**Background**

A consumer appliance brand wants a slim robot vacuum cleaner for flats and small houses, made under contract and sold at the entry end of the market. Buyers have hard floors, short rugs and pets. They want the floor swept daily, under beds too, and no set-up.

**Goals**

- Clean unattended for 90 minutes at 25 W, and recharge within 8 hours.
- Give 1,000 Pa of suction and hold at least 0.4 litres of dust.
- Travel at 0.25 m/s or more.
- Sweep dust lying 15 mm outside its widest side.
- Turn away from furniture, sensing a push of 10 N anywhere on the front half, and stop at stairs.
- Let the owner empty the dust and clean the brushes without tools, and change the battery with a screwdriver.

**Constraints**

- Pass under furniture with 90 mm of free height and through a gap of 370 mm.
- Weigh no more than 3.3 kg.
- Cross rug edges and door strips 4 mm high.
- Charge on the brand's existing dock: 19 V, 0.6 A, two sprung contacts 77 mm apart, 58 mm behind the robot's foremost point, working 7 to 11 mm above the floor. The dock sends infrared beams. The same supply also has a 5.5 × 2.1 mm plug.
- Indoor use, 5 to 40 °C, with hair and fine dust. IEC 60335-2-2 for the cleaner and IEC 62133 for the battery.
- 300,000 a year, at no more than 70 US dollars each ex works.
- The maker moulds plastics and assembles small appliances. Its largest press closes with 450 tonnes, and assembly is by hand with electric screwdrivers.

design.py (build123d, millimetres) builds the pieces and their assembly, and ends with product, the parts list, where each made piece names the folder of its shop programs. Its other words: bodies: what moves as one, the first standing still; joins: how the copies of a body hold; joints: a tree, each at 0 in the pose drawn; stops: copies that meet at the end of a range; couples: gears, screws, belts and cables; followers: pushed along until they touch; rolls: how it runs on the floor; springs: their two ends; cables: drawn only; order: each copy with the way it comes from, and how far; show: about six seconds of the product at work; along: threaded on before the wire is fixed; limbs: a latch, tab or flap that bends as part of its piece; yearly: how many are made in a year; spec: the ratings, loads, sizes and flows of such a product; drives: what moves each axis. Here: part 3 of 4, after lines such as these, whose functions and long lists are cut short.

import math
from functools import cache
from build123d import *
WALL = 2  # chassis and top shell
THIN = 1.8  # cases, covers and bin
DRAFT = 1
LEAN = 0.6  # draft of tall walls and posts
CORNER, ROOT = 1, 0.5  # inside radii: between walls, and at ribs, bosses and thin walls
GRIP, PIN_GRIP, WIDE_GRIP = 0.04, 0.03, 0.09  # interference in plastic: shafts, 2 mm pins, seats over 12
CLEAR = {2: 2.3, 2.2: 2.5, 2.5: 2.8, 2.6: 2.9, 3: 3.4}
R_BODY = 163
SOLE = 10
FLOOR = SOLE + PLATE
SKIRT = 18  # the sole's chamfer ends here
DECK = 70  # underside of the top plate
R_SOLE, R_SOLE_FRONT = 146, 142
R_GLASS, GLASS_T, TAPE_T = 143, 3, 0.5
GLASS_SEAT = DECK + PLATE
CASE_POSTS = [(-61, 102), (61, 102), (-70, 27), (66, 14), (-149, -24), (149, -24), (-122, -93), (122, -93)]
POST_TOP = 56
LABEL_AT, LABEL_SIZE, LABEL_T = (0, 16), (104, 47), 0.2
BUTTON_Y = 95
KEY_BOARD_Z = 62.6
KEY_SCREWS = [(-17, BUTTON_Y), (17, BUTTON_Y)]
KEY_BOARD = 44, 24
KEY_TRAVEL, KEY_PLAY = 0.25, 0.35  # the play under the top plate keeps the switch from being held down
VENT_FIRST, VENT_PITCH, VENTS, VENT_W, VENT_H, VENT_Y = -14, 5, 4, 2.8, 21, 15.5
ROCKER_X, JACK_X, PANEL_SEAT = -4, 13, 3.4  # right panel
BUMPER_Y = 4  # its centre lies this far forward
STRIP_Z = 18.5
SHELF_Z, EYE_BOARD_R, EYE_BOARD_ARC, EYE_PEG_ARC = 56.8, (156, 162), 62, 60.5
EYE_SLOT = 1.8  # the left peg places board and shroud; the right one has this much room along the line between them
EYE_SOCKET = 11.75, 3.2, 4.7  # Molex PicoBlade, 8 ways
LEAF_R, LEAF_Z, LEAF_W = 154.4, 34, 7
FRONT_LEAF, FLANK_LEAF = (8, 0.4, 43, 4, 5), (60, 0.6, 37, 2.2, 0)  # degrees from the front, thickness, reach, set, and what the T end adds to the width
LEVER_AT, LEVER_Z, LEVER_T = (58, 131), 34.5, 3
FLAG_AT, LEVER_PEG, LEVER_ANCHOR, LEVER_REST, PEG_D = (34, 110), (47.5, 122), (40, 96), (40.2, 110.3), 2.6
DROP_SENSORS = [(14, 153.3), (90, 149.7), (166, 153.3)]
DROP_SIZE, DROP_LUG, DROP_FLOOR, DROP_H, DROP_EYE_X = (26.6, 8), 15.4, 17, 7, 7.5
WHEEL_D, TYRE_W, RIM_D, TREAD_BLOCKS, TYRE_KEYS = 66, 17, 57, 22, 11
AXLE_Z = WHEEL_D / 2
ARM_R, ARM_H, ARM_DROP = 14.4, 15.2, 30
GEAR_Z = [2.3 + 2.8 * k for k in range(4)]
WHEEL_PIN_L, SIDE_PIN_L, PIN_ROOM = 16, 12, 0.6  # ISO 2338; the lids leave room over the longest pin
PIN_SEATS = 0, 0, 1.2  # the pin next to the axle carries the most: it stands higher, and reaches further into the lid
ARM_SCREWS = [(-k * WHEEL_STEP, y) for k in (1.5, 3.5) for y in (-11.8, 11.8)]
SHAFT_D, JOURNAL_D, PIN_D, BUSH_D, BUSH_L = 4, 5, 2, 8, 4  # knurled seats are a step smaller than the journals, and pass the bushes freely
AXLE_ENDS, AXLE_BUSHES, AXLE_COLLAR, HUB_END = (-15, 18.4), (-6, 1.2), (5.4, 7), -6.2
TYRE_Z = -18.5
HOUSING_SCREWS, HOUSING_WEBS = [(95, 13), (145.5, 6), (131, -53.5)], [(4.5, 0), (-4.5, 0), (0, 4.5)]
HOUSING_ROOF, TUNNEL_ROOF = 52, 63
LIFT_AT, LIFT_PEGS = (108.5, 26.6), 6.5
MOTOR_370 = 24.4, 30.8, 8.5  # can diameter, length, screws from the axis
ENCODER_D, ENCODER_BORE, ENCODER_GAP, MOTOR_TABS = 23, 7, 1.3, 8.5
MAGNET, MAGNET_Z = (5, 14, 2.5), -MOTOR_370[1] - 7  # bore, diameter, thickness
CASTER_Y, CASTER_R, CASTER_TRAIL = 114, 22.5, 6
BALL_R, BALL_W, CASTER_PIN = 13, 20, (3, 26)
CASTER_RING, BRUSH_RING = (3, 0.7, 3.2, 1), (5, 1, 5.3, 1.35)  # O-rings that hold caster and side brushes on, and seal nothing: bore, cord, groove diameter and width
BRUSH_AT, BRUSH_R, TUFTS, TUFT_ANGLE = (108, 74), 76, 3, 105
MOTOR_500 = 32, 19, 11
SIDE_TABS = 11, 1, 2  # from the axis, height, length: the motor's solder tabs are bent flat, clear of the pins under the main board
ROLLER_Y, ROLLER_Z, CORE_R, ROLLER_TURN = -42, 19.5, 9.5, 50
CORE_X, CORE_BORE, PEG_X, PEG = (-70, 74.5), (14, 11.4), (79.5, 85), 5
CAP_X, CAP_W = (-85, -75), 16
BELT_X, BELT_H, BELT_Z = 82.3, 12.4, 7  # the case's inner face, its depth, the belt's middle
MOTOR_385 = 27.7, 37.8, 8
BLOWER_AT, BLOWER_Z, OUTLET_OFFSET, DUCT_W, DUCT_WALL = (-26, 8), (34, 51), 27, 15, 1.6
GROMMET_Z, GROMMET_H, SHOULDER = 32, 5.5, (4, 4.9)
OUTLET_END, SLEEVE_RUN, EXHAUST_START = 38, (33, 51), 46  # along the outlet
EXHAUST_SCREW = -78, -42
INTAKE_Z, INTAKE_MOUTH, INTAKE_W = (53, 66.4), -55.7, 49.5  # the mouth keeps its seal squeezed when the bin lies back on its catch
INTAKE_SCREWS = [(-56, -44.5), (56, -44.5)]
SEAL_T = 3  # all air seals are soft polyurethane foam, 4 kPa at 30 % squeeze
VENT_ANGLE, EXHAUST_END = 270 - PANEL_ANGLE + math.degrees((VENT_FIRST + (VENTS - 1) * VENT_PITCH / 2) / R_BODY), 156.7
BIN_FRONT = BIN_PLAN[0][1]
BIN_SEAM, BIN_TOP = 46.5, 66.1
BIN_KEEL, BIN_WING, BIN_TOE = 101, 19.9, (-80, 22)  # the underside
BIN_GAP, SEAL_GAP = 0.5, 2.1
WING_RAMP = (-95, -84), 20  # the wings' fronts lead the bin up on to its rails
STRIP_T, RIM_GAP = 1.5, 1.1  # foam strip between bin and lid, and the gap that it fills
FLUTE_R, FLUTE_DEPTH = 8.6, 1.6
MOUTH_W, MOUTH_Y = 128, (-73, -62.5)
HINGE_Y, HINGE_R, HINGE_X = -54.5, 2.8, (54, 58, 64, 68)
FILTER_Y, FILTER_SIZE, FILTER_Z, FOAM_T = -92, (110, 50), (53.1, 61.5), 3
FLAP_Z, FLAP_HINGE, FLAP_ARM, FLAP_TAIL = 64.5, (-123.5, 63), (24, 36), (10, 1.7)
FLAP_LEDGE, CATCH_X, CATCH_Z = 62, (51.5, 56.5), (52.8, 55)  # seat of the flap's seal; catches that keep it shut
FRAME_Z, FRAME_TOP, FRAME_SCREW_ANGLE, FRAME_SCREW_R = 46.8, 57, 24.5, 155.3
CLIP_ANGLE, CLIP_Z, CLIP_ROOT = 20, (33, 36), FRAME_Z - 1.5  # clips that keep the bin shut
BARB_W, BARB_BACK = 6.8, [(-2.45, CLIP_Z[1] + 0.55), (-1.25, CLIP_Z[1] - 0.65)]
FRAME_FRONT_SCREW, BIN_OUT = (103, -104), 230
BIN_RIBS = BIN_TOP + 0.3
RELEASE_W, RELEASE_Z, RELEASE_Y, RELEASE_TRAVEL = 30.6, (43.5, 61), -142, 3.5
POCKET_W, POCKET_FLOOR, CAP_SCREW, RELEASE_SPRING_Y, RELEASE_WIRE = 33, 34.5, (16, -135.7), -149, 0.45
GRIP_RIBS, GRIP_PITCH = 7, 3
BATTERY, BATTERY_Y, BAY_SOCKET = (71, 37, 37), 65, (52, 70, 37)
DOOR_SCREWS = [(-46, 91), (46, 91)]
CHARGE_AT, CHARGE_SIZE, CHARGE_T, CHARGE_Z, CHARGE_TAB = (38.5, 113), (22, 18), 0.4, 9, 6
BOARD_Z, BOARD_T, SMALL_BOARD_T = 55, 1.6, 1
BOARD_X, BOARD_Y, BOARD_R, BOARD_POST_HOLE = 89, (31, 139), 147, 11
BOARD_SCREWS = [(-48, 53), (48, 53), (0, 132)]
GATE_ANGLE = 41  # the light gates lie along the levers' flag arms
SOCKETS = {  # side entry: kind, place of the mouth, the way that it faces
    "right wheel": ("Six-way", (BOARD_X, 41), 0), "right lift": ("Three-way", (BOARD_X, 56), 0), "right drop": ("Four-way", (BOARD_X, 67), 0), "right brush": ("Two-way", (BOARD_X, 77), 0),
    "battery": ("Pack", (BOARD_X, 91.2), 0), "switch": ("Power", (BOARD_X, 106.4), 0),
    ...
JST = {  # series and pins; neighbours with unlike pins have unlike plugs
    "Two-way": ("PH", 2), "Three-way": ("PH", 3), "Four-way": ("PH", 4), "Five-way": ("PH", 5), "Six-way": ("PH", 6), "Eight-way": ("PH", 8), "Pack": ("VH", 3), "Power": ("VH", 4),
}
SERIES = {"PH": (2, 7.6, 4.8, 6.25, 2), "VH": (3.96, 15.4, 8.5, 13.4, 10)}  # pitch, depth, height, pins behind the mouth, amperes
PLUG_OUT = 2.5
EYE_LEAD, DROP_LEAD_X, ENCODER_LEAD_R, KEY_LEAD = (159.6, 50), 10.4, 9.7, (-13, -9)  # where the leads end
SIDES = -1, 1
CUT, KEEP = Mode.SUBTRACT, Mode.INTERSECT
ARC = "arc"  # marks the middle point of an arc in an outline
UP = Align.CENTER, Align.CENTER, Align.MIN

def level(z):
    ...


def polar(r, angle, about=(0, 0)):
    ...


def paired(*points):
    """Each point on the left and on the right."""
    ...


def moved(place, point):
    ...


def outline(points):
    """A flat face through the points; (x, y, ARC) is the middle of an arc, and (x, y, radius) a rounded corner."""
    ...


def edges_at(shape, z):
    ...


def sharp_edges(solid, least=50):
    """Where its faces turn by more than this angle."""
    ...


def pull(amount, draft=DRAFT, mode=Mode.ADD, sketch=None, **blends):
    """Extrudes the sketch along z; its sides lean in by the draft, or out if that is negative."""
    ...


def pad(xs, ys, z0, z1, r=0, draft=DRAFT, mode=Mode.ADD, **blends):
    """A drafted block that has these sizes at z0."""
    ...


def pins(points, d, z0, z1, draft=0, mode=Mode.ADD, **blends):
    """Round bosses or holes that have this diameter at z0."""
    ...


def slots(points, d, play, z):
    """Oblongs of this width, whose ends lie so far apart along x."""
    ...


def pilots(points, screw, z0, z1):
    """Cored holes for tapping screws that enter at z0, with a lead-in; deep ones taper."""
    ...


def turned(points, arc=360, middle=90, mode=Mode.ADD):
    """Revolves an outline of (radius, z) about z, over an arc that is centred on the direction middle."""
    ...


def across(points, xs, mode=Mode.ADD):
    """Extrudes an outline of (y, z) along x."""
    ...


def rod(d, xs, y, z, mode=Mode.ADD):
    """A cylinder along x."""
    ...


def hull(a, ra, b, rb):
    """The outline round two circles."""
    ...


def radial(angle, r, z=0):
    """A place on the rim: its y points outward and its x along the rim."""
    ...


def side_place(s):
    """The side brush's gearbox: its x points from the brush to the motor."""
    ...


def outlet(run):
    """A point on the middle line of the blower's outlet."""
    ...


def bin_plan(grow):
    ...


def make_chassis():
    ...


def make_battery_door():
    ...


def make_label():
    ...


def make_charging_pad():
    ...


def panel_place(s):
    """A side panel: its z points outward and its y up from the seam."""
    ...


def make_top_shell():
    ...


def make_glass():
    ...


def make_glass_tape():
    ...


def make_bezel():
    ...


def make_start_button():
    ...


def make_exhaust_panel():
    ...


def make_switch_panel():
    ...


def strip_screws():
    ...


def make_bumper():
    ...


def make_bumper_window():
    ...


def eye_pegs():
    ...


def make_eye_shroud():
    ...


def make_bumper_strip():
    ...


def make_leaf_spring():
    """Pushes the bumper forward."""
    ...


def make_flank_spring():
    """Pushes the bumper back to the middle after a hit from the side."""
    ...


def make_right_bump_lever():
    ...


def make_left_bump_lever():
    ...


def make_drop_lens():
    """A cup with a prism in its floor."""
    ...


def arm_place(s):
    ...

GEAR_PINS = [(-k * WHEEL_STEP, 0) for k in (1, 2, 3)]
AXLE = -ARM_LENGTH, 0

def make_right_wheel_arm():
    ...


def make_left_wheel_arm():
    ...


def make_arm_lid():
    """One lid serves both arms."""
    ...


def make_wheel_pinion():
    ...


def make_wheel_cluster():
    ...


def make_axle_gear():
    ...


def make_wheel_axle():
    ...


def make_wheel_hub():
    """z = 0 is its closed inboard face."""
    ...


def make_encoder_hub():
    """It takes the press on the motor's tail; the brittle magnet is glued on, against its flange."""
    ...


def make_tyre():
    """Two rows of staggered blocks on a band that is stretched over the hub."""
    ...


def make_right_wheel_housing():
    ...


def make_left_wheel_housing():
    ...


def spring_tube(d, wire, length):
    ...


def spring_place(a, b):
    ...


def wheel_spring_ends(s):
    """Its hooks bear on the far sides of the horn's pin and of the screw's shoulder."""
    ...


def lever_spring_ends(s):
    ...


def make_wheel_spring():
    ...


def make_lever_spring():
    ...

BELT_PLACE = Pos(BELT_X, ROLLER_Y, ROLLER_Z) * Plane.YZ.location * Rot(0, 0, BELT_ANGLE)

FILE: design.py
def make_impeller():
    """Closed, with nine blades that curve backward."""
    with BuildPart() as impeller:
        turned([(0, -10.5), (1.5, -10.5), (1.5, 2), (23, 2), (23, 3.2), (6, 3.2), (2.5, 7), (0, 7)])
        turned([(11, 12.5), (23, 11), (23, 12.2), (12, 13.7), (12, 15), (11, 15)])
        with BuildSketch(level(3)):
            with PolarLocations(0, 9):
                add(outline([polar(11.5, 0), (*polar(17, -26), ARC), polar(22.8, -44), polar(22.8, -39.5), (*polar(17.6, -22), ARC), polar(11.9, 5)]))
        extrude(amount=9.1)
    return impeller.part


def make_grommet():
    with BuildPart() as grommet:
        turned([(2, 0), (4.5, 0), (4.5, 2), (3, 2), (3, 3.5), (4.5, 3.5), (4.5, GROMMET_H), (2, GROMMET_H)])
    return grommet.part


def make_inlet_seal():
    with BuildPart() as seal:
        with BuildSketch():
            Circle(17.5)
            Circle(12.5, mode=CUT)
        extrude(amount=SEAL_T)
    return seal.part


def frame_seal(w, h, web, thickness):
    with BuildPart() as seal:
        with BuildSketch():
            RectangleRounded(w, h, 2)
            RectangleRounded(w - 2 * web, h - 2 * web, 1, mode=CUT)
        extrude(amount=thickness)
    return seal.part


def make_intake_seal():
    return frame_seal(2 * INTAKE_W + 3, 14.5, 3.5, SEAL_T)


def make_throat_seal():
    return frame_seal(MOUTH_W + 7, 22, 3, SEAL_T)


def make_exhaust_seal():
    return frame_seal(DUCT_W + 11, 29.6, 4, SEAL_T)


def make_sleeve():
    """Joins the blower's outlet to the exhaust duct; z lies along the air's way."""
    h = BLOWER_Z[1] - BLOWER_Z[0]
    with BuildPart() as sleeve:
        with BuildSketch():
            RectangleRounded(DUCT_W + 2.8, h + 2.8, 1.8)
            Rectangle(DUCT_W - 0.4, h - 0.4, mode=CUT)
        extrude(amount=SLEEVE_RUN[1] - SLEEVE_RUN[0])
    return sleeve.part


def intake_plan(inset, past=0):
    """The triangle from the bin's outlet to the blower's inlet."""
    r, w = 21 - inset, INTAKE_W - inset
    return outline([(-w, INTAKE_MOUTH - past), (w, INTAKE_MOUTH - past), (w, -47 - inset / 2), polar(r, 46, BLOWER_AT), (*polar(r, 110, BLOWER_AT), ARC), polar(r, 177, BLOWER_AT), (-w, -40)])


def intake_room():
    with BuildPart() as room:
        pull(INTAKE_Z[1] - INTAKE_Z[0], -LEAN, sketch=intake_plan(THIN, 3).moved(Pos(Z=INTAKE_Z[0] + DUCT_WALL)), ease=(INTAKE_Z[0] + DUCT_WALL, DUCT_WALL / 2))
    return room.part


def make_intake_duct():
    low, high = INTAKE_Z
    with BuildPart() as duct:
        pull(high - low, LEAN, sketch=intake_plan(0, -0.3).moved(Pos(Z=low)))
        with BuildSketch(level(low)):
            add([hull(point, 3.2, (point[0] * 0.85, point[1] - 4), 3.2) for point in INTAKE_SCREWS])
        pull(WALL)
        pad((-INTAKE_W - 2, INTAKE_W + 2), (INTAKE_MOUTH - 0.07, INTAKE_MOUTH + WALL), low, high, draft=LEAN)  # flange for the seal
        add(intake_room(), mode=CUT)
        pins([BLOWER_AT], 25, low, low + 3, 0, CUT)
        pins(INTAKE_SCREWS, CLEAR[2.6], low, low + WALL, 0, CUT)
    return duct.part


def make_intake_lid():
    high = INTAKE_Z[1]
    with BuildPart() as lid:
        pull(DUCT_WALL, 20, sketch=intake_plan(0.15, -0.3).moved(Pos(Z=high)))
        pad((-INTAKE_W - 1.85, INTAKE_W + 1.85), (INTAKE_MOUTH + 0.05, INTAKE_MOUTH + WALL - 0.15), high, high + 2.9)
        with Locations(BLOWER_AT):  # land for the gate
            pad((-2, 2), (18, 20.9), high, high + DUCT_WALL)
        with BuildSketch(level(high)):  # tongue that locates the weld
            add(intake_plan(THIN - 0.05, -3))
            add(intake_plan(THIN + 1.1, 0), mode=CUT)
        extrude(amount=-1.2)
    return lid.part


def exhaust_plan(inset, past=0):
    """Past the left wheel and round the bin's corner to the vent, where it widens."""
    line = [Vector(p) for p in (outlet(EXHAUST_START - past), outlet(65), (outlet(65)[0], -60.5), (-98, -67.5), polar(141.5, VENT_ANGLE), polar(EXHAUST_END + past, VENT_ANGLE))]
    ways = [(b - a).normalized() for a, b in zip(line, line[1:])]
    sides = [[], []]
    for point, a, b, w in zip(line, [ways[0], *ways], [*ways, ways[-1]], [DUCT_W] * 4 + [DUCT_W + 3, DUCT_W + 8]):
        out = Vector(-a.Y - b.Y, a.X + b.X) * (w / 2 - inset) / (1 + a.dot(b))
        sides[0].append(tuple(point + out)[:2])
        sides[1].append(tuple(point - out)[:2])
    return outline(sides[0] + sides[1][::-1])


def exhaust_body(inset):
    low, top = BLOWER_Z[0] + inset, BLOWER_Z[1] - DUCT_WALL
    with BuildPart() as body:
        pull(-27, LEAN, sketch=exhaust_plan(inset, 2 * inset).moved(Pos(Z=top)))
        with BuildSketch(Plane.XZ):
            Polygon((-60, low), (-60, 60), (-160, 60), (-160, low - 8.6), (-126, low - 8.6), (-106, low), align=None)
        extrude(amount=120, both=True, mode=KEEP)
        if inset:
            floor = [face for face in body.faces() if face.normal_at().Z < -0.5]
            sides = [face for face in body.faces() if abs(face.normal_at().Z) < 0.5]
            ends = [min(sides, key=lambda face: face.center().X), max(sides, key=lambda face: face.center().Y)]
            fillet([edge for face in sides if face not in ends for edge in face.edges() if any(edge in other.edges() for other in floor)], inset / 2)
    return body.part


def make_exhaust_duct():
    with BuildPart() as duct:
        add(exhaust_body(0))
        add(exhaust_body(DUCT_WALL), mode=CUT)
    return duct.part


def make_exhaust_lid():
    top = BLOWER_Z[1] - DUCT_WALL
    with BuildPart() as lid:
        with BuildSketch(level(top)):
            add([exhaust_plan(0), hull(EXHAUST_SCREW, 3.2, (EXHAUST_SCREW[0] - 8, EXHAUST_SCREW[1]), 4)])
            with Locations(EXHAUST_SCREW):
                Circle(CLEAR[2.6] / 2, mode=CUT)
        extrude(amount=DUCT_WALL)
        with BuildSketch(level(top)):  # tongue that locates the weld
            add(exhaust_plan(DUCT_WALL + 0.7, -2))
            add(exhaust_plan(DUCT_WALL + 1.9, 0), mode=CUT)
        extrude(amount=-1.2)
    return lid.part


# Bin

def flutes():
    """The axes of the two flutes in the round wall, over the mesh frame's screws."""
    return [polar(R_BODY - FLUTE_DEPTH + FLUTE_R, 270 + s * FRAME_SCREW_ANGLE) for s in SIDES]


def bin_wall(inset):
    """The round outside, widest at the lid's seam."""
    with BuildPart() as wall:
        turned([(0, SOLE + inset), (R_SOLE - inset / 4, SOLE + inset), (R_BODY - 0.42 - inset, SKIRT + 0.62 * inset), (R_BODY - 0.1 - inset, BIN_SEAM), (R_BODY - 0.5 - inset, BIN_TOP - inset), (0, BIN_TOP - inset)])
        for end in (SOLE, DECK):
            pins(flutes(), 2 * (FLUTE_R + inset), BIN_SEAM, end, -LEAN, CUT)
    return wall.part


@cache
def bin_hull(inset):
    y, z = BIN_TOE[0] - inset, BIN_TOE[1] + inset * (math.sqrt(2) - 1)
    with BuildPart() as body:
        pull(5 - BIN_SEAM, LEAN, sketch=bin_plan(-inset).moved(Pos(Z=BIN_SEAM)))
        add(bin_wall(inset), mode=KEEP)
        across([(y - 0.3, 4), (y, z, CORNER + inset), (y + 30, z + 30), (-40, 4)], (-140, 140), CUT)  # slopes over the roller
        with Locations(*paired((BIN_KEEL - inset + 30, -130))):
            pad((-30, 30), (-60, 60), BIN_WING + inset, 0, draft=-DRAFT, mode=CUT, ease=None if inset else (BIN_WING, CORNER - 0.2))
        (foot, tip), angle = WING_RAMP
        for s in SIDES:
            ramp = [(foot, BIN_WING + inset), (tip + 5, BIN_WING + inset + (tip + 5 - foot) * math.tan(math.radians(angle))), (tip + 5, BIN_WING + inset - 1), (foot, BIN_WING + inset - 1)]
            across(ramp, sorted((s * (BIN_KEEL - inset), s * 140)), CUT)
    return body.part


def knuckle(xs, rim):
    """A hinge eye with its web to the wall whose rim is at that height."""
    rod(2 * HINGE_R, xs, HINGE_Y, BIN_SEAM)
    root = BIN_SEAM + (HINGE_R if rim == BIN_SEAM else -HINGE_R)
    across([(HINGE_Y, rim), (HINGE_Y, root), (BIN_FRONT - 1, root), (BIN_FRONT - 1, rim)], xs)


def pocket_notch(gap):
    """The notch in the bin's wall, this gap away from the lid's button pocket."""
    w = POCKET_W / 2 + THIN - 0.05 + gap
    with BuildPart() as notch:
        pad((-w, w), (-200, -150), POCKET_FLOOR - THIN - gap, BIN_SEAM, draft=-LEAN)
    return notch.part


def round_pocket(gap, mode):
    """All that lies within this gap of the lid's rim and of its button pocket."""
    with BuildPart() as near:
        pad((-140, 140), (-170, -40), BIN_SEAM - gap, BIN_SEAM + 1, draft=0)
        add(pocket_notch(gap))
    add(near.part, mode=mode)


def clip_dents():
    """The clips catch in these; they don't go through the wall."""
    with BuildPart() as dents:
        with Locations(*[moved(clip_place(s), (0, -THIN)) for s in SIDES]):
            pad((-5.5, 5.5), (-5, 10), *CLIP_Z, draft=0)
        add(bin_hull(THIN - 0.75), mode=KEEP)
    return dents.part


def clip_place(s):
    """On the bin's round wall, opposite its mouth."""
    return radial(270 + s * CLIP_ANGLE, R_BODY - 0.2)


@cache
def bin_room():
    """The inside, rounded along its floor, its toe and its corners."""
    room = bin_hull(THIN).solid()
    rim = edges_at(room, BIN_SEAM)
    return room.fillet(CORNER, [edge for edge in sharp_edges(room) if edge not in rim])


def make_bin():
    a, b, c, d = HINGE_X
    with BuildPart() as body:
        add(bin_hull(0))
        round_pocket(RIM_GAP, CUT)
        for s in SIDES:
            for xs in ((a, b - 0.2), (c + 0.2, d)):
                knuckle(sorted(s * x for x in xs), BIN_SEAM - RIM_GAP)
        add([bin_room(), clip_dents()], mode=CUT)
        pad((-MOUTH_W / 2, MOUTH_W / 2), MOUTH_Y, 26, 45, r=2, draft=0, mode=CUT)
        rod(PIN_D - PIN_GRIP / 2.5, (-d, d), HINGE_Y, BIN_SEAM, CUT)
    return body.part


def seam_plan(inset):
    with BuildSketch() as plan:
        add(bin_plan(-inset))
        Circle(R_BODY - 0.15 - inset, mode=KEEP)
        with Locations(*flutes()):
            Circle(FLUTE_R + inset, mode=CUT)
    return plan.sketch


def make_bin_seal():
    """Foam strip on the lid's rim and round its button pocket; the bin's rim squeezes it by a quarter."""
    inset = (THIN - STRIP_T) / 2
    with BuildPart() as seal:
        with BuildSketch(level(BIN_SEAM)):
            add(seam_plan(inset))
            add(seam_plan(inset + STRIP_T), mode=CUT)
        extrude(amount=-20)
        round_pocket(STRIP_T, KEEP)
        round_pocket(0, CUT)
    return seal.part


def frame_screws():
    return [polar(FRAME_SCREW_R, 270 + s * FRAME_SCREW_ANGLE) for s in SIDES] + paired(FRAME_FRONT_SCREW)


def pocket_plan(grow):
    """The release button's guide: open to the rear, with a groove at each side."""
    with BuildSketch() as plan:
        with Locations((0, RELEASE_Y - 13)):
            Rectangle(POCKET_W + 2 * grow, 28)
        with Locations((0, RELEASE_Y + 1)):
            Rectangle(POCKET_W + 5 + 2 * grow, 2.3 + 2 * grow)
        if grow:
            fillet(plan.vertices(), CORNER)
    return plan.sketch


@cache
def bin_lid_wells():
    """All that opens from above; only the button's pocket shows."""
    w, h = FILTER_SIZE[0] / 2, FILTER_SIZE[1] / 2
    y, z = FLAP_HINGE
    with BuildPart() as wells:
        pad((-w - 0.3, w + 0.3), (FILTER_Y - h - 0.3, FILTER_Y + h + 0.3), FILTER_Z[0] - FOAM_T, 67, r=1, draft=-LEAN, ease=(FILTER_Z[0] - FOAM_T, CORNER - 0.1))
        pad((3 - w, w - 3), (FILTER_Y - h + 3, FILTER_Y + h - 3), 47, 52, r=1, draft=0)
        pad((-w - 3.8, w + 3.8), (y + 1.1, -50), FLAP_Z, 67, r=2, draft=-DRAFT)  # rebate of the flap
        pad((-w - 3.7, w + 3.7), (y + 2, BIN_FRONT - 2.3), FLAP_LEDGE, 67, r=1, draft=-LEAN)  # ledge of its seal
        pad((-46, 46), (-70, -55), 57.6, 67, draft=-DRAFT)  # outlet
        pad((-12.3, 12.3), (RELEASE_Y, RELEASE_Y + 4), 58.6, 67, draft=-DRAFT)  # room for the nose of the catch
        pull(67 - POCKET_FLOOR, -LEAN, sketch=pocket_plan(0).moved(Pos(Z=POCKET_FLOOR)))
        pins([(0, RELEASE_SPRING_Y)], 4.6, POCKET_FLOOR, POCKET_FLOOR + 3, 3, CUT)
        pad((-22.8, 22.8), (-170, y + 3), FLAP_Z - 0.1, 67, draft=-DRAFT)  # rebate of the cap
        for s in SIDES:
            arm = s * (FLAP_ARM[0] - 0.25), s * (FLAP_ARM[1] + 0.25)
            pad(arm, (y - FLAP_TAIL[0] - 0.6, y + FLAP_TAIL[1]), z - FLAP_TAIL[0] - 0.6, 67, draft=-LEAN)  # the flap's tail stops on the front wall of this well
            pad(arm, (y, y + 2.6), z - 3.4, 67, draft=-LEAN)
            pad((s * (FLAP_ARM[0] - 3.6), s * (FLAP_ARM[1] + 3.6)), (y - 1.35, y + 1.35), z - 1.35, 67, draft=-LEAN)
    return wells.part


def catch_dents():
    """The flap's catches snap into these; they don't go through the wall."""
    with BuildPart() as dents:
        for s in SIDES:
            pad((s * (CATCH_X[0] - 0.5), s * (CATCH_X[1] + 0.5)), (BIN_FRONT - 0.85, BIN_FRONT + 1), *CATCH_Z, draft=0)
    return dents.part

def make_bin_lid():
    w, h, y = FILTER_SIZE[0] / 2, FILTER_SIZE[1] / 2, FLAP_HINGE[0]
    under = BIN_TOP - 1
    with BuildPart() as room:
        pull(25, DRAFT, sketch=bin_plan(-THIN).moved(Pos(Z=BIN_SEAM)))
        add(bin_wall(THIN), mode=KEEP)
        fillet([edge for edge in sharp_edges(room.part) if edge.center().Z > BIN_SEAM + 1], CORNER)
    with BuildPart() as lid:
        pull(25, DRAFT, sketch=bin_plan(0).moved(Pos(Z=BIN_SEAM)))
        add(room.part, mode=CUT)
        pad((-w - 2.2, w + 2.2), (FILTER_Y - h - 2.2, FILTER_Y + h + 2.2), under, FRAME_Z + 1.7, r=2.5, draft=LEAN, foot=(FLAP_LEDGE - THIN, CORNER))  # filter well
        pad((-w - 5.6, w + 5.6), (y - 0.7, BIN_FRONT - 1), under, FLAP_LEDGE - THIN, foot=(BIN_TOP - THIN, ROOT))
        pad((-47.9, 47.9), (-68, BIN_FRONT - 1), under, 55.8)
        fillet([edge for edge in edges_at(lid.part, 55.8) if edge.length > 90], CORNER)
        pad((-14.1, 14.1), (RELEASE_Y, RELEASE_Y + 5.8), under, 56.9, foot=(FLAP_Z - 1.9, CORNER - 0.2))
        pad((-24.6, 24.6), (-170, y + 2), under, FLAP_Z - 1.9)
        pull(POCKET_FLOOR - THIN - under, LEAN, sketch=pocket_plan(THIN + 0.3).moved(Pos(Z=under)), foot=(FLAP_Z - 1.9, CORNER - 0.2))
        for s in SIDES:
            pad((s * (FLAP_ARM[0] - 2.1), s * (FLAP_ARM[1] + 2.1)), (y - FLAP_TAIL[0] - 2.4, y + 5.5), under, FLAP_HINGE[1] - FLAP_TAIL[0] - 2.2, draft=LEAN)
            pad((s * (FLAP_ARM[0] - 5.3), s * (FLAP_ARM[1] + 5.3)), (y - 3.2, y + 5.5), under, FLAP_HINGE[1] - 3)
        pins(paired(CAP_SCREW), 4.8, under, 57.5, DRAFT)
        pins(frame_screws(), 5.4, under, FRAME_Z + 1.5, LEAN, foot=(BIN_TOP - THIN, ROOT))
        add(bin_wall(0), mode=KEEP)
        for s in SIDES:
            knuckle(sorted(s * x for x in HINGE_X[1:3]), BIN_SEAM)
        add([bin_lid_wells(), catch_dents()], mode=CUT)
        rod(PIN_D + 0.2, (-HINGE_X[3], HINGE_X[3]), HINGE_Y, BIN_SEAM, CUT)
        pilots(paired(CAP_SCREW), 2.2, FLAP_Z - 0.1, 58.7)
        pilots(frame_screws(), 2.2, FRAME_Z + 1.5, under - 1)
    return lid.part


def make_filter_flap():
    w, (y, z), (tail, half) = FILTER_SIZE[0] / 2 + 3.5, FLAP_HINGE, FLAP_TAIL
    with BuildPart() as flap:
        pad((-w, w), (y + 3.5, BIN_FRONT - 0.3), FLAP_Z, BIN_TOP, r=2)
        for s in SIDES:
            xs = sorted(s * x for x in FLAP_ARM)
            across([(y, z + 2.9), (y - 2.5, z + half), (y - tail, z + half), (y - tail, z - half), (y, z - half), (y + 2.5, z), (y + 12, z), (y + 32, FLAP_Z + 0.1), (y + 32, z + 2.9)], xs)
            rod(2.5, (s * (FLAP_ARM[0] - 3.3), s * (FLAP_ARM[1] + 3.3)), y, z)
            pad((s * 44 - 0.6, s * 44 + 0.6), (FILTER_Y - 23.4, FILTER_Y + 23.4), FLAP_Z, FILTER_Z[1])  # ribs that hold the filter down
            xs, face, (low, high) = sorted(s * x for x in CATCH_X), BIN_FRONT + 0.05, CATCH_Z
            pad(xs, (BIN_FRONT - 1, face + 1.2), FLAP_Z, BIN_TOP)
            pad(xs, (face - 0.05, face + 1.2), FLAP_Z, low + 0.2, draft=LEAN)
            across([(face + 0.1, high + 0.25), (face - 0.7, high - 0.55), (face - 0.7, high - 0.9), (face + 0.1, low + 0.2), (face + 0.6, low + 0.2), (face + 0.6, high + 0.25)], (xs[0] + 0.2, xs[1] - 0.2))
        pull(z - FLAP_Z, sketch=round_filter(1.4, 2.7).moved(Pos(Z=FLAP_Z)))  # this rib presses on the seal
    return flap.part


def round_filter(inner, outer):
    """A band along three sides of the filter; the outlet is on the fourth."""
    (w, h), front = [v / 2 for v in FILTER_SIZE], BIN_FRONT - 2.5
    with BuildSketch() as plan:
        for grow, past, mode in ((outer, 0, Mode.ADD), (inner, 1, CUT)):
            Polygon((-w - grow, FILTER_Y - h - grow), (w + grow, FILTER_Y - h - grow), (w + grow, front + past), (-w - grow, front + past), align=None, mode=mode)
    return plan.sketch


def make_flap_seal():
    with BuildPart() as seal:
        extrude(round_filter(0.5, 3.5), STRIP_T)
    return seal.part


def make_release_button():
    """z points to the rear from the guide plate, y up from the floor."""
    (low, high), w = RELEASE_Z, RELEASE_W / 2
    depth, catch = R_BODY - 0.9 + RELEASE_Y, BIN_RIBS + 2.3
    with BuildPart() as button:
        pad((-w, w), (low, high), 0, depth, r=1.5, draft=LEAN)
        with Locations(Pos(0, 0, RELEASE_Y) * Rot(90, 0, 0)):
            Cylinder(R_BODY - 1.2, 200, mode=KEEP)
        pad((3 - w, w - 3), (low + 3, high - 2.5), depth, depth - 4, r=1.5, draft=15, mode=CUT)  # finger dish
        with GridLocations(GRIP_PITCH, 0, GRIP_RIBS, 1):
            pad((-0.6, 0.6), (low + 4.6, high - 4.1), depth - 4, depth - 3.2, draft=10)
        pad((-w - 3.4, w + 3.4), (POCKET_FLOOR + RELEASE_TRAVEL, high), 0, -2, draft=0)  # guide plate
        across([(high - 1, 0), (catch, 0), (catch, -0.7), (catch - 1.3, -2), (high - 1, -2)], (-12, 12))  # catch
        for x in (-9, 0, 9):  # ribs carry its lead-in of 45 degrees below the bar
            across([(catch - 1.3, -2), (catch - 3, -3.7), (catch - 4.5, -3.7), (catch - 6.2, -2)], (x - 1, x + 1))
        pad((1.6 - w, w - 1.6), (low + 1.6, high - 1.6), -2, depth - 5.8, r=1.1, draft=LEAN, mode=CUT, ease=(depth - 5.8, CORNER - 0.2))
    return button.part


def make_release_cap():
    y = FLAP_HINGE[0]
    with BuildPart() as cap:
        pad((-22.6, 22.6), (-170, y + 1.1), BIN_TOP, FLAP_Z - 0.1)
        pad((-POCKET_W / 2, POCKET_W / 2), (-170, -159.6), FLAP_Z - 0.1, RELEASE_Z[1] + 0.3)
        pad((-POCKET_W / 2, POCKET_W / 2), (RELEASE_Y - 2.9, RELEASE_Y - 1.3), FLAP_Z - 0.1, RELEASE_Z[1])  # upper stop of the button, near the screws
        pins([(0, 0)], 2 * (R_BODY - 0.5), BIN_TOP, 60, LEAN, KEEP)
        pad((-12.3, 12.3), (RELEASE_Y - 0.25, RELEASE_Y + 4), 64, 67, draft=0, mode=CUT)
        pins(paired(CAP_SCREW), 2.4, 64, 67, 0, CUT)
        pins(paired(CAP_SCREW), 4.4, BIN_TOP, BIN_TOP - 1.1, 45, CUT)
    return cap.part


def make_release_spring():
    return spring_tube(6, RELEASE_WIRE, RELEASE_Z[0] - POCKET_FLOOR)


def frame_plan(inset):
    with BuildSketch() as plan:
        add(bin_plan(-THIN - 0.4 - inset))
        Circle(R_BODY - THIN - 0.55 - inset, mode=KEEP)
        with Locations(*flutes()):
            Circle(FLUTE_R + THIN + 0.5 + inset, mode=CUT)
    return plan.sketch


def make_mesh_frame():
    with BuildPart() as frame:
        pull(FRAME_TOP - FRAME_Z, DRAFT, sketch=frame_plan(0).moved(Pos(Z=FRAME_Z)))
        pull(FRAME_TOP, -DRAFT, CUT, frame_plan(1.5).moved(Pos(Z=FRAME_Z + 1.5)))
        with BuildSketch(level(FRAME_Z + 1.5)):  # the rim is open at the outlet and at the screws
            with Locations((0, BIN_FRONT)):
                Rectangle(100, 12)
            with Locations(*frame_screws()[:2]):
                Circle(6)
        pull(10, -DRAFT, CUT)
        pad((-POCKET_W / 2 - 5, POCKET_W / 2 + 5), (-170, RELEASE_Y + 4.7), FRAME_Z, 60, r=1, draft=-DRAFT, mode=CUT)
        with BuildSketch(level(FRAME_Z)):
            with Locations((0, FILTER_Y)), GridLocations(26.5, 23, 4, 2):
                RectangleRounded(23.5, 20, 2)
            with Locations(*frame_screws()):
                Circle(CLEAR[2.2] / 2)
        extrude(amount=1.5, mode=CUT)
    return frame.part


def make_clip_bar():
    """Under the mesh frame's rear screws; its two clips keep the bin shut until the lid is pulled up."""
    r, (low, high) = R_BODY - 2.4, CLIP_Z
    right = [(24, RELEASE_Y + 12.5), (69, RELEASE_Y + 2.5), polar(r, 272 + FRAME_SCREW_ANGLE), (*polar(r, 270 + CLIP_ANGLE), ARC), polar(r, 267.5 + CLIP_ANGLE), (24, RELEASE_Y + 5.5)]
    with BuildPart() as bar:
        extrude(outline(right + [(-x, *rest) for x, *rest in right[::-1]]).moved(Pos(Z=CLIP_ROOT)), FRAME_Z - CLIP_ROOT)
        pins(frame_screws()[:2], CLEAR[2.2], CLIP_ROOT, FRAME_Z, 0, CUT)
        pins(flutes(), 2 * (FLUTE_R + THIN + 0.4), CLIP_ROOT, FRAME_Z, 0, CUT)
        with Locations(*[clip_place(s) for s in SIDES]):
            pad((-4, 4), (-3.65, -2.28), CLIP_ROOT, low + 0.2, draft=LEAN)
            across([*BARB_BACK, (-1.25, high - 1), (-2.45, low + 0.2), (-3, low + 0.2), (-3, high + 0.55)], (-BARB_W / 2, BARB_W / 2))
    return bar.part


def make_mesh():
    with BuildPart() as mesh:
        Box(*FILTER_SIZE, 0.2, align=UP)
    return mesh.part


def make_foam_pad():
    with BuildPart() as foam:
        with BuildSketch():
            RectangleRounded(*FILTER_SIZE, 2)
        extrude(amount=FOAM_T)
    return foam.part


def make_filter():
    (w, d), h, pleats = [v - 3 for v in FILTER_SIZE], FILTER_Z[1] - FILTER_Z[0], 26
    with BuildPart() as cartridge:
        with BuildSketch():
            RectangleRounded(w, d, 1.2)
            Rectangle(w - 3, d - 3, mode=CUT)
        extrude(amount=h)
        with BuildSketch(Plane.XZ):
            folds = [((k / pleats / 2 - 0.5) * (w - 2), 0.4 + k % 2 * (h - 2.2)) for k in range(2 * pleats + 1)]
            Polygon(*folds, *[(x, z + 1.4) for x, z in folds[::-1]], align=None)
        extrude(amount=d / 2 - 1, both=True)
        with Locations((0, -12, h - 1), (0, 12, h - 1)):
            Box(w - 2, 1.5, 1, align=UP)
    return cartridge.part


def make_filter_edge():
    """The cartridge's foam band: it seals in the well and keeps the filter there."""
    with BuildPart() as band:
        with BuildSketch():
            RectangleRounded(FILTER_SIZE[0] + 2.2, FILTER_SIZE[1] + 2.2, 2.5)
            RectangleRounded(FILTER_SIZE[0] - 3, FILTER_SIZE[1] - 3, 1.2, mode=CUT)
        extrude(amount=4)
    return band.part


# Boards; each stands on z = 0

def main_board_plan():
    with BuildSketch() as plan:
        with Locations((0, sum(BOARD_Y) / 2)):
            Rectangle(2 * BOARD_X, BOARD_Y[1] - BOARD_Y[0])
        Circle(BOARD_R, mode=KEEP)
        with Locations(*CASE_POSTS[:3]):
            Circle(BOARD_POST_HOLE / 2, mode=CUT)
    return plan.sketch


def key_board_plan():
    with BuildSketch() as plan:
        RectangleRounded(*KEY_BOARD, 2)
    return plan.sketch


def encoder_board_plan():
    with BuildSketch() as plan:
        Circle(ENCODER_D / 2)
        Circle(ENCODER_BORE / 2, mode=CUT)
    return plan.sketch


def drop_board_plan():
    with BuildSketch() as plan:
        RectangleRounded(DROP_SIZE[0] - 0.2, DROP_SIZE[1] - 0.2, 1.2)
    return plan.sketch


def eye_board_plan():
    (a, b), arc = EYE_BOARD_R, EYE_BOARD_ARC
    return outline([polar(a, 90 - arc), polar(b, 90 - arc), (0, b, ARC), polar(b, 90 + arc), polar(a, 90 + arc), (0, a, ARC)])


def bare_board(plan, thickness, holes, d):
    with BuildPart() as board:
        extrude(plan, thickness)
        pins(holes, d, 0, thickness, 0, CUT)
    return board.part


def first_pin(kind, mouth, way):
    series, count = JST[kind]
    pitch, _, _, behind, _ = SERIES[series]
    return polar((1 - count) * pitch / 2, way + 90, polar(-behind, way, mouth))


def make_main_board():
    power_pins = [polar(k * SERIES["VH"][0], way + 90, first_pin(kind, mouth, way)) for kind, mouth, way in SOCKETS.values() if JST[kind][0] == "VH" for k in range(JST[kind][1])]
    with BuildPart() as board:
        add(bare_board(main_board_plan(), BOARD_T, BOARD_SCREWS, 2.7))
        pins(power_pins, 1.7, 0, BOARD_T, 0, CUT)
    return board.part


def make_key_board():
    return bare_board(key_board_plan(), BOARD_T, [(x, y - BUTTON_Y) for x, y in KEY_SCREWS], 2.4)


def make_encoder_board():
    return bare_board(encoder_board_plan(), SMALL_BOARD_T, [(s * MOTOR_TABS, 0) for s in SIDES], 2.1)


def make_drop_board():
    return bare_board(drop_board_plan(), SMALL_BOARD_T, [(0, 0)], 2.4)


def make_eye_board():
    placing, slotted = eye_pegs()  # it is fitted face down
    with BuildPart() as board:
        add(bare_board(eye_board_plan(), SMALL_BOARD_T, [placing], PIN_D))
        pull(SMALL_BOARD_T, 0, CUT, slots([slotted], PIN_D, EYE_SLOT, 0))
    return board.part


# Bought parts

def dc_motor(size, boss, shaft, thread, tabs, tab_h=3):
    """Its front face is z = 0 and its can lies behind; the screws lie along y."""
    d, length, screws = size
    with BuildPart() as motor:
        turned([(0, -length - 1.5), (3.2, -length - 1.5), (3.2, -length), (d / 2 - 0.4, -length), (d / 2 - 0.4, 2 - length), (d / 2, 2 - length), (d / 2, -0.8), (d / 2 - 0.8, 0), (boss[0] / 2, 0), (boss[0] / 2, boss[1]), (0, boss[1])])
        pins([(0, 0)], shaft + 0.04, 3, -length - 2, 0, CUT)
        pins([(0, -screws), (0, screws)], thread, 0, -3.8, 0, CUT)
        with Locations((-tabs, 0, -length - tab_h), (tabs, 0, -length - tab_h)):
            Box(0.4, 2, tab_h, align=UP)
    return motor.part


def plain_pin(d, z0, z1):
    with BuildPart() as pin:
        pins([(0, 0)], d, z0, z1)
        chamfer(pin.edges().filter_by(GeomType.CIRCLE), d / 10)
    return pin.part


def ring(bore, d, h, edge=0.0):
    with BuildPart() as part:
        Cylinder(d / 2, h, align=UP)
        if edge:
            chamfer(part.edges().filter_by(GeomType.CIRCLE), edge)
        Cylinder(bore / 2, h, align=UP, mode=CUT)
    return part.part


def make_wheel_motor():
    return dc_motor(MOTOR_370, (6.4, 1.7), PIN_D, 3, MOTOR_TABS)


def make_wheel_motor_shaft():
    return plain_pin(PIN_D, -MOTOR_370[1] - 7.5, 8)


def make_side_motor():
    out, height, length = SIDE_TABS
    with BuildPart() as motor:
        add(dc_motor(MOTOR_500, (6.4, 1.7), PIN_D, 2, out, height))
        with Locations(*[(s * (out + length / 2), 0, -MOTOR_500[1] - height) for s in SIDES]):
            Box(length, 2, 0.4, align=UP)
    return motor.part


def make_side_motor_shaft():
    return plain_pin(PIN_D, -MOTOR_500[1], 6.5)


def make_roller_motor():
    return dc_motor(MOTOR_385, (10, 2), 2.3, 2.5, 9)


def make_roller_motor_shaft():
    return plain_pin(2.3, -MOTOR_385[1], 12)


def make_encoder_magnet():
    return ring(MAGNET[0] + 0.06, *MAGNET[1:], 0.3)


def pan_screw(d, length, head, tip):
    """A cross-recessed pan head on z = 0; the shank points down."""
    r, h = head[0] / 2, head[1]
    with BuildPart() as screw:
        turned([(0, -length), (tip[0], -length), (d / 2, tip[1] - length), (d / 2, 0), (r, 0), (r, 0.52 * h), (0.88 * r, 0.8 * h, ARC), (0.62 * r, h), (0, h)])
        with BuildSketch(level(h)):
            Rectangle(d, d / 5)
            Rectangle(d / 5, d)
        extrude(amount=-0.6 * h, mode=CUT)
    return screw.part


def tapping_screw(d, length):
    return pan_screw(d, length, (1.9 * d, 0.83 * d), (0.1 * d, 0.8 * d))


def flanged_screw(d, length):
    with BuildPart() as screw:
        add(tapping_screw(d, length))
        pins([(0, 0)], 3 * d, 0, 0.6)
    return screw.part


def countersunk_screw(length):
    with BuildPart() as screw:  # 2.2 across
        turned([(0, -length), (0.2, -length), (1.1, 1.7 - length), (1.1, -1.1), (2.2, 0), (0, 0)])
        with BuildSketch():
            Rectangle(2.2, 0.45)
            Rectangle(0.45, 2.2)
        extrude(amount=-0.8, mode=CUT)
    return screw.part


def o_ring(bore, cord):
    with BuildPart() as rubber:
        Torus((bore + cord) / 2, cord / 2)
    return rubber.part


def make_battery():
    """Four 18650 cells and their protection board in a sleeve."""
    with BuildPart() as pack:
        with BuildSketch(Plane.YZ):
            RectangleRounded(*BATTERY[1:], 9)
        extrude(amount=BATTERY[0] / 2, both=True)
        fillet(pack.faces().filter_by(Axis.X).edges(), 1.5)
    return pack.part


LIFT_HINGE, LIFT_SLOPE, LIFT_T = (-5.4, 5.3), 12.5, 5.8


def make_lift_switch():
    with BuildPart() as case:
        pad((-6.4, 6.4), (-1.5, 5), 0, LIFT_T, r=0.4, draft=0)
        pins([(s * LIFT_PEGS / 2, 0) for s in SIDES], PIN_D, 0, LIFT_T, 0, CUT)
        pins([LIFT_HINGE], 1.3, LIFT_T / 2 - 1.7, LIFT_T / 2 + 1.7, 0, CUT)
        with Locations(*[(x, -3.25, LIFT_T / 2) for x in (-5.08, 0, 5.08)]):
            Box(0.5, 3.5, 1.2)
    return case.part


def make_lift_lever():
    with BuildPart() as lever:
        with Locations(Location((*LIFT_HINGE, LIFT_T / 2), (0, 0, LIFT_SLOPE))):
            Cylinder(0.6, 3.2)
            with Locations((5.4, 0, 0)):
                Box(10.8, 0.3, 3.2)
    return lever.part


def make_rocker_housing():
    with BuildPart() as housing:
        pad((-7.5, 7.5), (-5.25, 5.25), 0, 1.5, r=1, draft=0)
        pad((-6.6, 6.6), (-4.1, 4.1), 0, -10.5, draft=0)
        with BuildSketch(Plane.XZ):  # snap wedges
            Polygon((6.55, -1.62), (7.3, -1.9), (6.55, -6.8), align=None)
            mirror(about=Plane.YZ)
        extrude(amount=1.9, both=True)
        pad((-5.6, 5.6), (-3.4, 3.4), -4, 2, draft=0, mode=CUT)
        with Locations(Location((0, 0, 0.75), (90, 0, 0))):
            Cylinder(0.65, 7.7, mode=CUT)
        with Locations((0, 0, -13.5), (5, 0, -13.5)):
            Box(0.8, 2.8, 6)
    return housing.part


def make_rocker():
    with BuildPart() as rocker:
        with BuildSketch(Plane.XZ):
            with Locations(Pos(0, 0.75) * Rot(0, 0, -11)):
                add(outline([(0, 1.05), (-5, 2), (-5.4, 0, ARC), (-5, -2), (5, -2), (5.4, 0, ARC), (5, 2)]))
        extrude(amount=3.25, both=True)
        with Locations(Location((0, 0, 0.75), (90, 0, 0))):
            Cylinder(0.6, 7.6)
    return rocker.part


def make_jack():
    with BuildPart() as jack:  # takes a 5.5 x 2.1 plug
        turned([(0, -13), (3.25, -13), (3.25, -8), (4, -8), (4, 0), (5, 0), (5, 2), (2.85, 2), (2.85, -7.5), (1, -7.5), (1, 0.5), (0, 0.5)])
    return jack.part


def make_jack_nut():
    with BuildPart() as nut:
        with BuildSketch():
            RegularPolygon(5.5, 6, major_radius=False)
            Circle(4, mode=CUT)
        extrude(amount=2)
    return nut.part


def make_tact_switch():
    with BuildPart() as body:
        Box(6, 6, 3.5, align=UP)
        pins([(0, 0)], 3.7, 2.2, 3.5, 0, CUT)
        with GridLocations(7.4, 4.5, 2, 2):
            Box(1.6, 0.7, 0.3, align=UP)
    return body.part


def make_tact_button():
    return plain_pin(3.5, 2.7, 4.3)


def make_light_gate():
    """Hangs under the board, with its slot along y."""
    with BuildPart() as gate:
        pad((-6, 6), (-2.5, 2.5), 0, -9, draft=0)
        pad((-2.2, 2.2), (-3, 3), -3, -9, draft=0, mode=CUT)
    return gate.part


def jst_sizes(kind):
    """Half the width, depth and height of a socket."""
    series, count = JST[kind]
    pitch, depth, height, _, _ = SERIES[series]
    return (count - 1) * pitch / 2 + 1.95, depth, height


def socket(kind):
    """Side entry; its mouth is the origin and faces x."""
    w, depth, h = jst_sizes(kind)
    with BuildPart() as body:
        pad((-depth, 0), (-w, w), 0, h, draft=0)
        pad((-5, 0), (0.65 - w, w - 0.65), 0.6, h - 0.6, draft=0, mode=CUT)
        pad((-4, 0), (-0.9, 0.9), 2, h, draft=0, mode=CUT)  # keyway
    return body.part


def make_battery_socket():
    w, _, h = jst_sizes("Pack")
    with BuildPart() as body:
        add(socket("Pack"))
        with Locations(*[(x, s * (w + 0.8)) for x in (-1.7, -5.5) for s in SIDES]):
            pad((-0.6, 0.6), (-1, 1), 0, h, draft=0)
    return body.part


def plug(kind):
    w, _, h = jst_sizes(kind)
    with BuildPart() as body:
        pad((-5, 0), (0.64 - w, w - 0.64), 0.59, h - 0.59, draft=0)
        pad((0, PLUG_OUT), (0.05 - w, w - 0.05), 0.3, h - 0.3, draft=0)
        pad((-3.8, 0), (-0.8, 0.8), 2, h - 0.1, draft=0)
    return body.part


def make_eye_socket():
    """Top entry."""
    w, d, h = EYE_SOCKET[0] / 2, EYE_SOCKET[1] / 2, EYE_SOCKET[2]
    with BuildPart() as body:
        pad((-w, w), (-d, d), 0, h, draft=0)
        pad((0.6 - w, w - 0.6), (0.5 - d, d - 0.5), 1.5, h, draft=0, mode=CUT)
        pad((-0.9, 0.9), (0, d), 2, h, draft=0, mode=CUT)  # keyway
    return body.part


def make_eye_plug():
    w, d, h = EYE_SOCKET[0] / 2, EYE_SOCKET[1] / 2, EYE_SOCKET[2]
    with BuildPart() as body:
        pad((0.59 - w, w - 0.59), (0.49 - d, d - 0.49), 1.5, h, draft=0)
        pad((-w, w), (-d, d), h, h + 1.5, draft=0)
        pad((-0.8, 0.8), (0, d - 0.1), 2.2, h, draft=0)
    return body.part


def make_small_screw():
    return tapping_screw(2.2, 6.5)


def make_lid_screw():
    return tapping_screw(2.2, 9.5)


def make_mount_screw():
    return tapping_screw(2.6, 8)


def make_long_screw():
    return tapping_screw(2.6, 12)


def make_case_screw():
    return tapping_screw(3, 10)


def make_lever_screw():
    return flanged_screw(2.2, 6.5)


def make_blower_screw():
    with BuildPart() as screw:  # its shoulder seats on the post and sets the grommet's squeeze
        add(flanged_screw(2.6, 12))
        pins([(0, 0)], SHOULDER[0], 0, -SHOULDER[1])
    return screw.part


def make_cap_screw():
    return countersunk_screw(6.5)


def make_lip_screw():
    return countersunk_screw(8)


def make_caster_ring():
    return o_ring(*CASTER_RING[:2])


def make_brush_ring():
    return o_ring(*BRUSH_RING[:2])


def make_wheel_motor_screw():
    return pan_screw(3, 5, (5.6, 2.4), (1.15, 0.36))


def make_roller_motor_screw():
    return pan_screw(2.5, 5, (5, 2.1), (0.95, 0.3))


def make_side_motor_screw():
    return pan_screw(2, 4, (4, 1.6), (0.75, 0.24))


def make_wheel_gear_pin():
    return plain_pin(PIN_D, 0, WHEEL_PIN_L)


def make_side_gear_pin():
    return plain_pin(PIN_D, 0, SIDE_PIN_L)


def make_hinge_pin():
    return plain_pin(PIN_D, 0, HINGE_X[3] - HINGE_X[0])


def make_caster_pin():
    return plain_pin(CASTER_PIN[0], 0, CASTER_PIN[1])


def make_axle_bush():
    return ring(JOURNAL_D + 0.04, BUSH_D, BUSH_L, 0.2)


def make_side_bush():
    return ring(JOURNAL_D + 0.04, BUSH_D, BUSH_L, 0.2)


def make_large_bearing_inner():
    return ring(10, 12.9, 5)


def make_large_bearing_outer():
    return ring(13, 19, 5, 0.3)


def make_small_bearing_inner():
    return ring(4, 5.6, 4)


def make_small_bearing_outer():
    return ring(5.7, 9, 4, 0.3)


def make_two_way_socket():
    return socket("Two-way")


def make_three_way_socket():
    return socket("Three-way")


def make_four_way_socket():
    return socket("Four-way")


def make_five_way_socket():
    return socket("Five-way")


def make_six_way_socket():
    return socket("Six-way")


def make_eight_way_socket():
    return socket("Eight-way")


def make_pack_socket():
    return socket("Pack")


def make_power_socket():
    return socket("Power")


def make_two_way_plug():
    return plug("Two-way")


def make_three_way_plug():
    return plug("Three-way")


def make_four_way_plug():
    return plug("Four-way")


def make_five_way_plug():
    return plug("Five-way")


def make_six_way_plug():
    return plug("Six-way")


def make_eight_way_plug():
    return plug("Eight-way")


def make_pack_plug():
    return plug("Pack")


def make_power_plug():
    return plug("Power")


# Places; of a pair, the left one is first

HOME, OVER, END_OVER, ALONG_X = Location(), Rot(180, 0, 0), Rot(0, 180, 0), Rot(0, 90, 0)
MIDDLE = [(0, 0)]
ARMS, SIDE_BOXES = [arm_place(s) for s in SIDES], [side_place(s) for s in SIDES]
BRUSHES = [Pos(s * BRUSH_AT[0], BRUSH_AT[1]) * Rot(0, 0, 90 - s * (TUFT_ANGLE - 90)) for s in SIDES]
LIFTS = [Pos(-LIFT_AT[0], LIFT_AT[1], HOUSING_ROOF + LIFT_T) * END_OVER, Pos(*LIFT_AT, HOUSING_ROOF)]
LEAVES, FLANKS = [[radial(90 - s * sizes[0], LEAF_R, LEAF_Z) * Rot(-90, 0, 90 - 90 * s) for s in SIDES] for sizes in (FRONT_LEAF, FLANK_LEAF)]
DROPS = [radial(*sensor, DROP_FLOOR) for sensor in DROP_SENSORS]
DROP_BOARDS = [place * Pos(Z=DROP_H + SMALL_BOARD_T) * turn for place, turn in zip(DROPS, (OVER, END_OVER, END_OVER))]
ENCODERS = [arm * Pos(Z=-MOTOR_370[1] - ENCODER_GAP) * turn for arm, turn in zip(ARMS, (OVER, END_OVER))]
BUMPER, CASTER, KEY = Pos(0, BUMPER_Y), Pos(0, CASTER_Y), Pos(0, BUTTON_Y)
EYES = BUMPER * Pos(Z=SHELF_Z) * END_OVER  # its parts hang below it; they are side-looking ones, and face the window
EYE_PLUG = EYES * radial(EYE_LEAD[1], EYE_LEAD[0], SMALL_BOARD_T)
ROLLER = Pos(0, ROLLER_Y, ROLLER_Z)
CORE = ROLLER * Rot(ROLLER_TURN, 0, 0)
IDLE_END, END_CAP = [ROLLER * Pos(X=x) * Rot(0, -90, 0) for x in (CORE_X[0], CAP_X[1])]
BLOWER = Pos(*BLOWER_AT, BLOWER_Z[0])
ROCKER, JACK = [panel_place(1) * Pos(x, VENT_Y, -PANEL_SEAT) for x in (ROCKER_X, JACK_X)]
BEARINGS = [BELT_PLACE * Pos(Z=BELT_H - 1.6), END_CAP * Pos(Z=0.5)]
THROAT = Plane((0, -65.5, BIN_TOE[1] - BIN_TOE[0] - 65.5 - SEAL_GAP * math.sqrt(2)), x_dir=(1, 0, 0), z_dir=(0, -1, 1)).location
IN_BAY = Pos(*BAY_SOCKET) * Rot(0, 0, 180)
VENT = radial(VENT_ANGLE, EXHAUST_END, BLOWER_Z[1] - 12.8) * Rot(-90, 0, 0)
SLEEVE = Plane((*outlet(SLEEVE_RUN[0]), sum(BLOWER_Z) / 2), x_dir=(-1, 1, 0), z_dir=(-1, -1, 0)).location


def at(frames, points, z=0, turn=HOME):
    return [frame * Pos(x, y, z) * turn for frame in frames for x, y in points]


def socket_places(kind):
    return [Pos(*point, BOARD_Z + BOARD_T) * Rot(0, 0, way) for sort, point, way in SOCKETS.values() if sort == kind]


if __name__ == "__main__":
    assembly = Compound(children=[
        HOME * make_chassis(),  # Chassis-1
        HOME * make_top_shell(),  # Top shell-1
        *[place * make_case_screw() for place in at([HOME], CASE_POSTS, POST_TOP - WALL, OVER)],  # Case screw
        Pos(Z=GLASS_SEAT) * make_glass_tape(),  # Glass tape-1
        Pos(Z=GLASS_SEAT + TAPE_T) * make_glass(),  # Glass-1
        KEY * Pos(Z=GLASS_SEAT) * make_bezel(),  # Bezel-1
        KEY * Pos(Z=DECK - KEY_PLAY) * make_start_button(),  # Start button-1
        KEY * Pos(Z=KEY_BOARD_Z) * make_key_board(),  # Key board-1
        KEY * Pos(Z=KEY_BOARD_Z + BOARD_T) * make_tact_switch(),  # Tact switch-1
        KEY * Pos(Z=KEY_BOARD_Z + BOARD_T) * make_tact_button(),  # Tact button-1
        *[place * make_small_screw() for place in at([HOME], KEY_SCREWS, KEY_BOARD_Z, OVER)],  # Key board screw
        panel_place(-1) * make_exhaust_panel(),  # Exhaust panel-1
        panel_place(1) * make_switch_panel(),  # Switch panel-1
        ROCKER * make_rocker_housing(),  # Rocker housing-1
        ROCKER * make_rocker(),  # Rocker-1
        JACK * make_jack(),  # Jack-1
        JACK * Pos(Z=-3.6) * make_jack_nut(),  # Jack nut-1
        Pos(*LABEL_AT, SOLE) * make_label(),  # Label-1
        Pos(0, BATTERY_Y, FLOOR + BATTERY[2] / 2) * make_battery(),  # Battery-1
        HOME * make_battery_door(),  # Battery door-1
        *[place * make_mount_screw() for place in at([HOME], DOOR_SCREWS, SOLE + 0.8, OVER)],  # Door screw
        *[place * make_charging_pad() for place in at([HOME], paired(CHARGE_AT), CHARGE_Z - CHARGE_T)],  # Charging pad
        *[place * Rot(0, 0, turn) * make_drop_lens() for place in DROPS for turn in (0, 180)],  # Drop lens
        *[place * make_drop_board() for place in DROP_BOARDS],  # Drop board
        *[place * make_small_screw() for place in at(DROPS, MIDDLE, DROP_H + SMALL_BOARD_T)],  # Drop sensor screw
        Pos(Z=BOARD_Z) * make_main_board(),  # Main board-1
        *[place * make_mount_screw() for place in at([HOME], BOARD_SCREWS, BOARD_Z + BOARD_T)],  # Board screw
        *[Pos(s * FLAG_AT[0], FLAG_AT[1], BOARD_Z) * Rot(0, 0, s * GATE_ANGLE) * make_light_gate() for s in SIDES],  # Light gate
        *[place * make_two_way_socket() for place in socket_places("Two-way")],  # Two-way socket
        *[place * make_three_way_socket() for place in socket_places("Three-way")],  # Three-way socket
        *[place * make_four_way_socket() for place in socket_places("Four-way")],  # Four-way socket
        *[place * make_five_way_socket() for place in socket_places("Five-way")],  # Five-way socket
        *[place * make_six_way_socket() for place in socket_places("Six-way")],  # Six-way socket
        *[place * make_two_way_plug() for place in socket_places("Two-way")],  # Two-way plug
        *[place * make_three_way_plug() for place in socket_places("Three-way")],  # Three-way plug
        *[place * make_four_way_plug() for place in socket_places("Four-way")],  # Four-way plug
        *[place * make_five_way_plug() for place in socket_places("Five-way")],  # Five-way plug
        *[place * make_six_way_plug() for place in socket_places("Six-way")],  # Six-way plug
        *[place * make_eight_way_socket() for place in socket_places("Eight-way")],  # Eight-way socket
        *[place * make_eight_way_plug() for place in socket_places("Eight-way")],  # Eight-way plug
        *[place * make_pack_socket() for place in socket_places("Pack")],  # Pack socket
        *[place * make_pack_plug() for place in socket_places("Pack")],  # Pack plug
        *[place * make_power_socket() for place in socket_places("Power")],  # Power socket
        *[place * make_power_plug() for place in socket_places("Power")],  # Power plug
        IN_BAY * make_battery_socket(),  # Battery socket-1
        IN_BAY * make_pack_plug(),  # Battery plug-1

        BUMPER * make_bumper(),  # Bumper-1
        BUMPER * make_bumper_window(),  # Bumper window-1
        EYES * make_eye_board(),  # Eye board-1
        BUMPER * make_eye_shroud(),  # Eye shroud-1
        EYE_PLUG * make_eye_socket(),  # Eye socket-1
        EYE_PLUG * make_eye_plug(),  # Eye plug-1
        BUMPER * make_bumper_strip(),  # Bumper strip-1
        *[place * make_small_screw() for place in at([BUMPER], strip_screws(), STRIP_Z + 1.7, OVER)],  # Strip screw
        *[place * make_leaf_spring() for place in LEAVES],  # Leaf spring
        *[place * make_flank_spring() for place in FLANKS],  # Flank spring
        Pos(-LEVER_AT[0], LEVER_AT[1], LEVER_Z) * make_left_bump_lever(),  # Left bump lever-1
        Pos(*LEVER_AT, LEVER_Z) * make_right_bump_lever(),  # Right bump lever-1
        *[place * make_lever_screw() for place in at([HOME], paired(LEVER_AT), LEVER_Z + LEVER_T + 0.3)],  # Lever screw
        *[spring_place(*lever_spring_ends(s)) * make_lever_spring() for s in SIDES],  # Lever spring

        ARMS[0] * make_left_wheel_arm(),  # Left wheel arm-1
        ARMS[1] * make_right_wheel_arm(),  # Right wheel arm-1
        *[place * make_arm_lid() for place in at(ARMS, MIDDLE, ARM_H)],  # Arm lid
        *[place * make_lid_screw() for place in at(ARMS, ARM_SCREWS, ARM_H + THIN)],  # Arm screw
        *[place * make_wheel_motor() for place in ARMS],  # Wheel motor
        *[place * make_wheel_motor_shaft() for place in ARMS],  # Wheel motor shaft
        *[place * make_wheel_motor_screw() for place in at(ARMS, [(0, s * MOTOR_370[2]) for s in SIDES], THIN)],  # Wheel motor screw
        *[place * make_encoder_board() for place in ENCODERS],  # Encoder board
        *[place * make_encoder_hub() for place in at(ARMS, MIDDLE, MAGNET_Z)],  # Encoder hub

        *[place * make_encoder_magnet() for place in at(ARMS, MIDDLE, MAGNET_Z)],  # Encoder magnet
        *[place * make_wheel_pinion() for place in at(ARMS, MIDDLE, GEAR_Z[0] - 0.1)],  # Wheel pinion
        *[arm * Pos(*point, z) * make_wheel_gear_pin() for arm in ARMS for point, z in zip(GEAR_PINS, PIN_SEATS)],  # Wheel gear pin
        *[arm * Pos(*point, z) * make_wheel_cluster() for arm in ARMS for point, z in zip(GEAR_PINS, GEAR_Z)],  # Wheel cluster
        *[place * make_axle_gear() for place in at(ARMS, [AXLE], GEAR_Z[3])],  # Axle gear
        *[place * make_wheel_axle() for place in at(ARMS, [AXLE])],  # Wheel axle
        *[arm * Pos(*AXLE, z) * make_axle_bush() for arm in ARMS for z in AXLE_BUSHES],  # Axle bush
        *[place * make_wheel_hub() for place in at(ARMS, [AXLE], TYRE_Z)],  # Wheel hub
        *[place * make_tyre() for place in at(ARMS, [AXLE], TYRE_Z + (TYRE_W + 1.2) / 2)],  # Tyre
        HOME * make_left_wheel_housing(),  # Left wheel housing-1
        HOME * make_right_wheel_housing(),  # Right wheel housing-1
        *[Pos(s * x, y, AXLE_Z + WALL) * make_mount_screw() for s in SIDES for x, y in HOUSING_SCREWS],  # Housing screw
        *[spring_place(*wheel_spring_ends(s)) * make_wheel_spring() for s in SIDES],  # Wheel spring
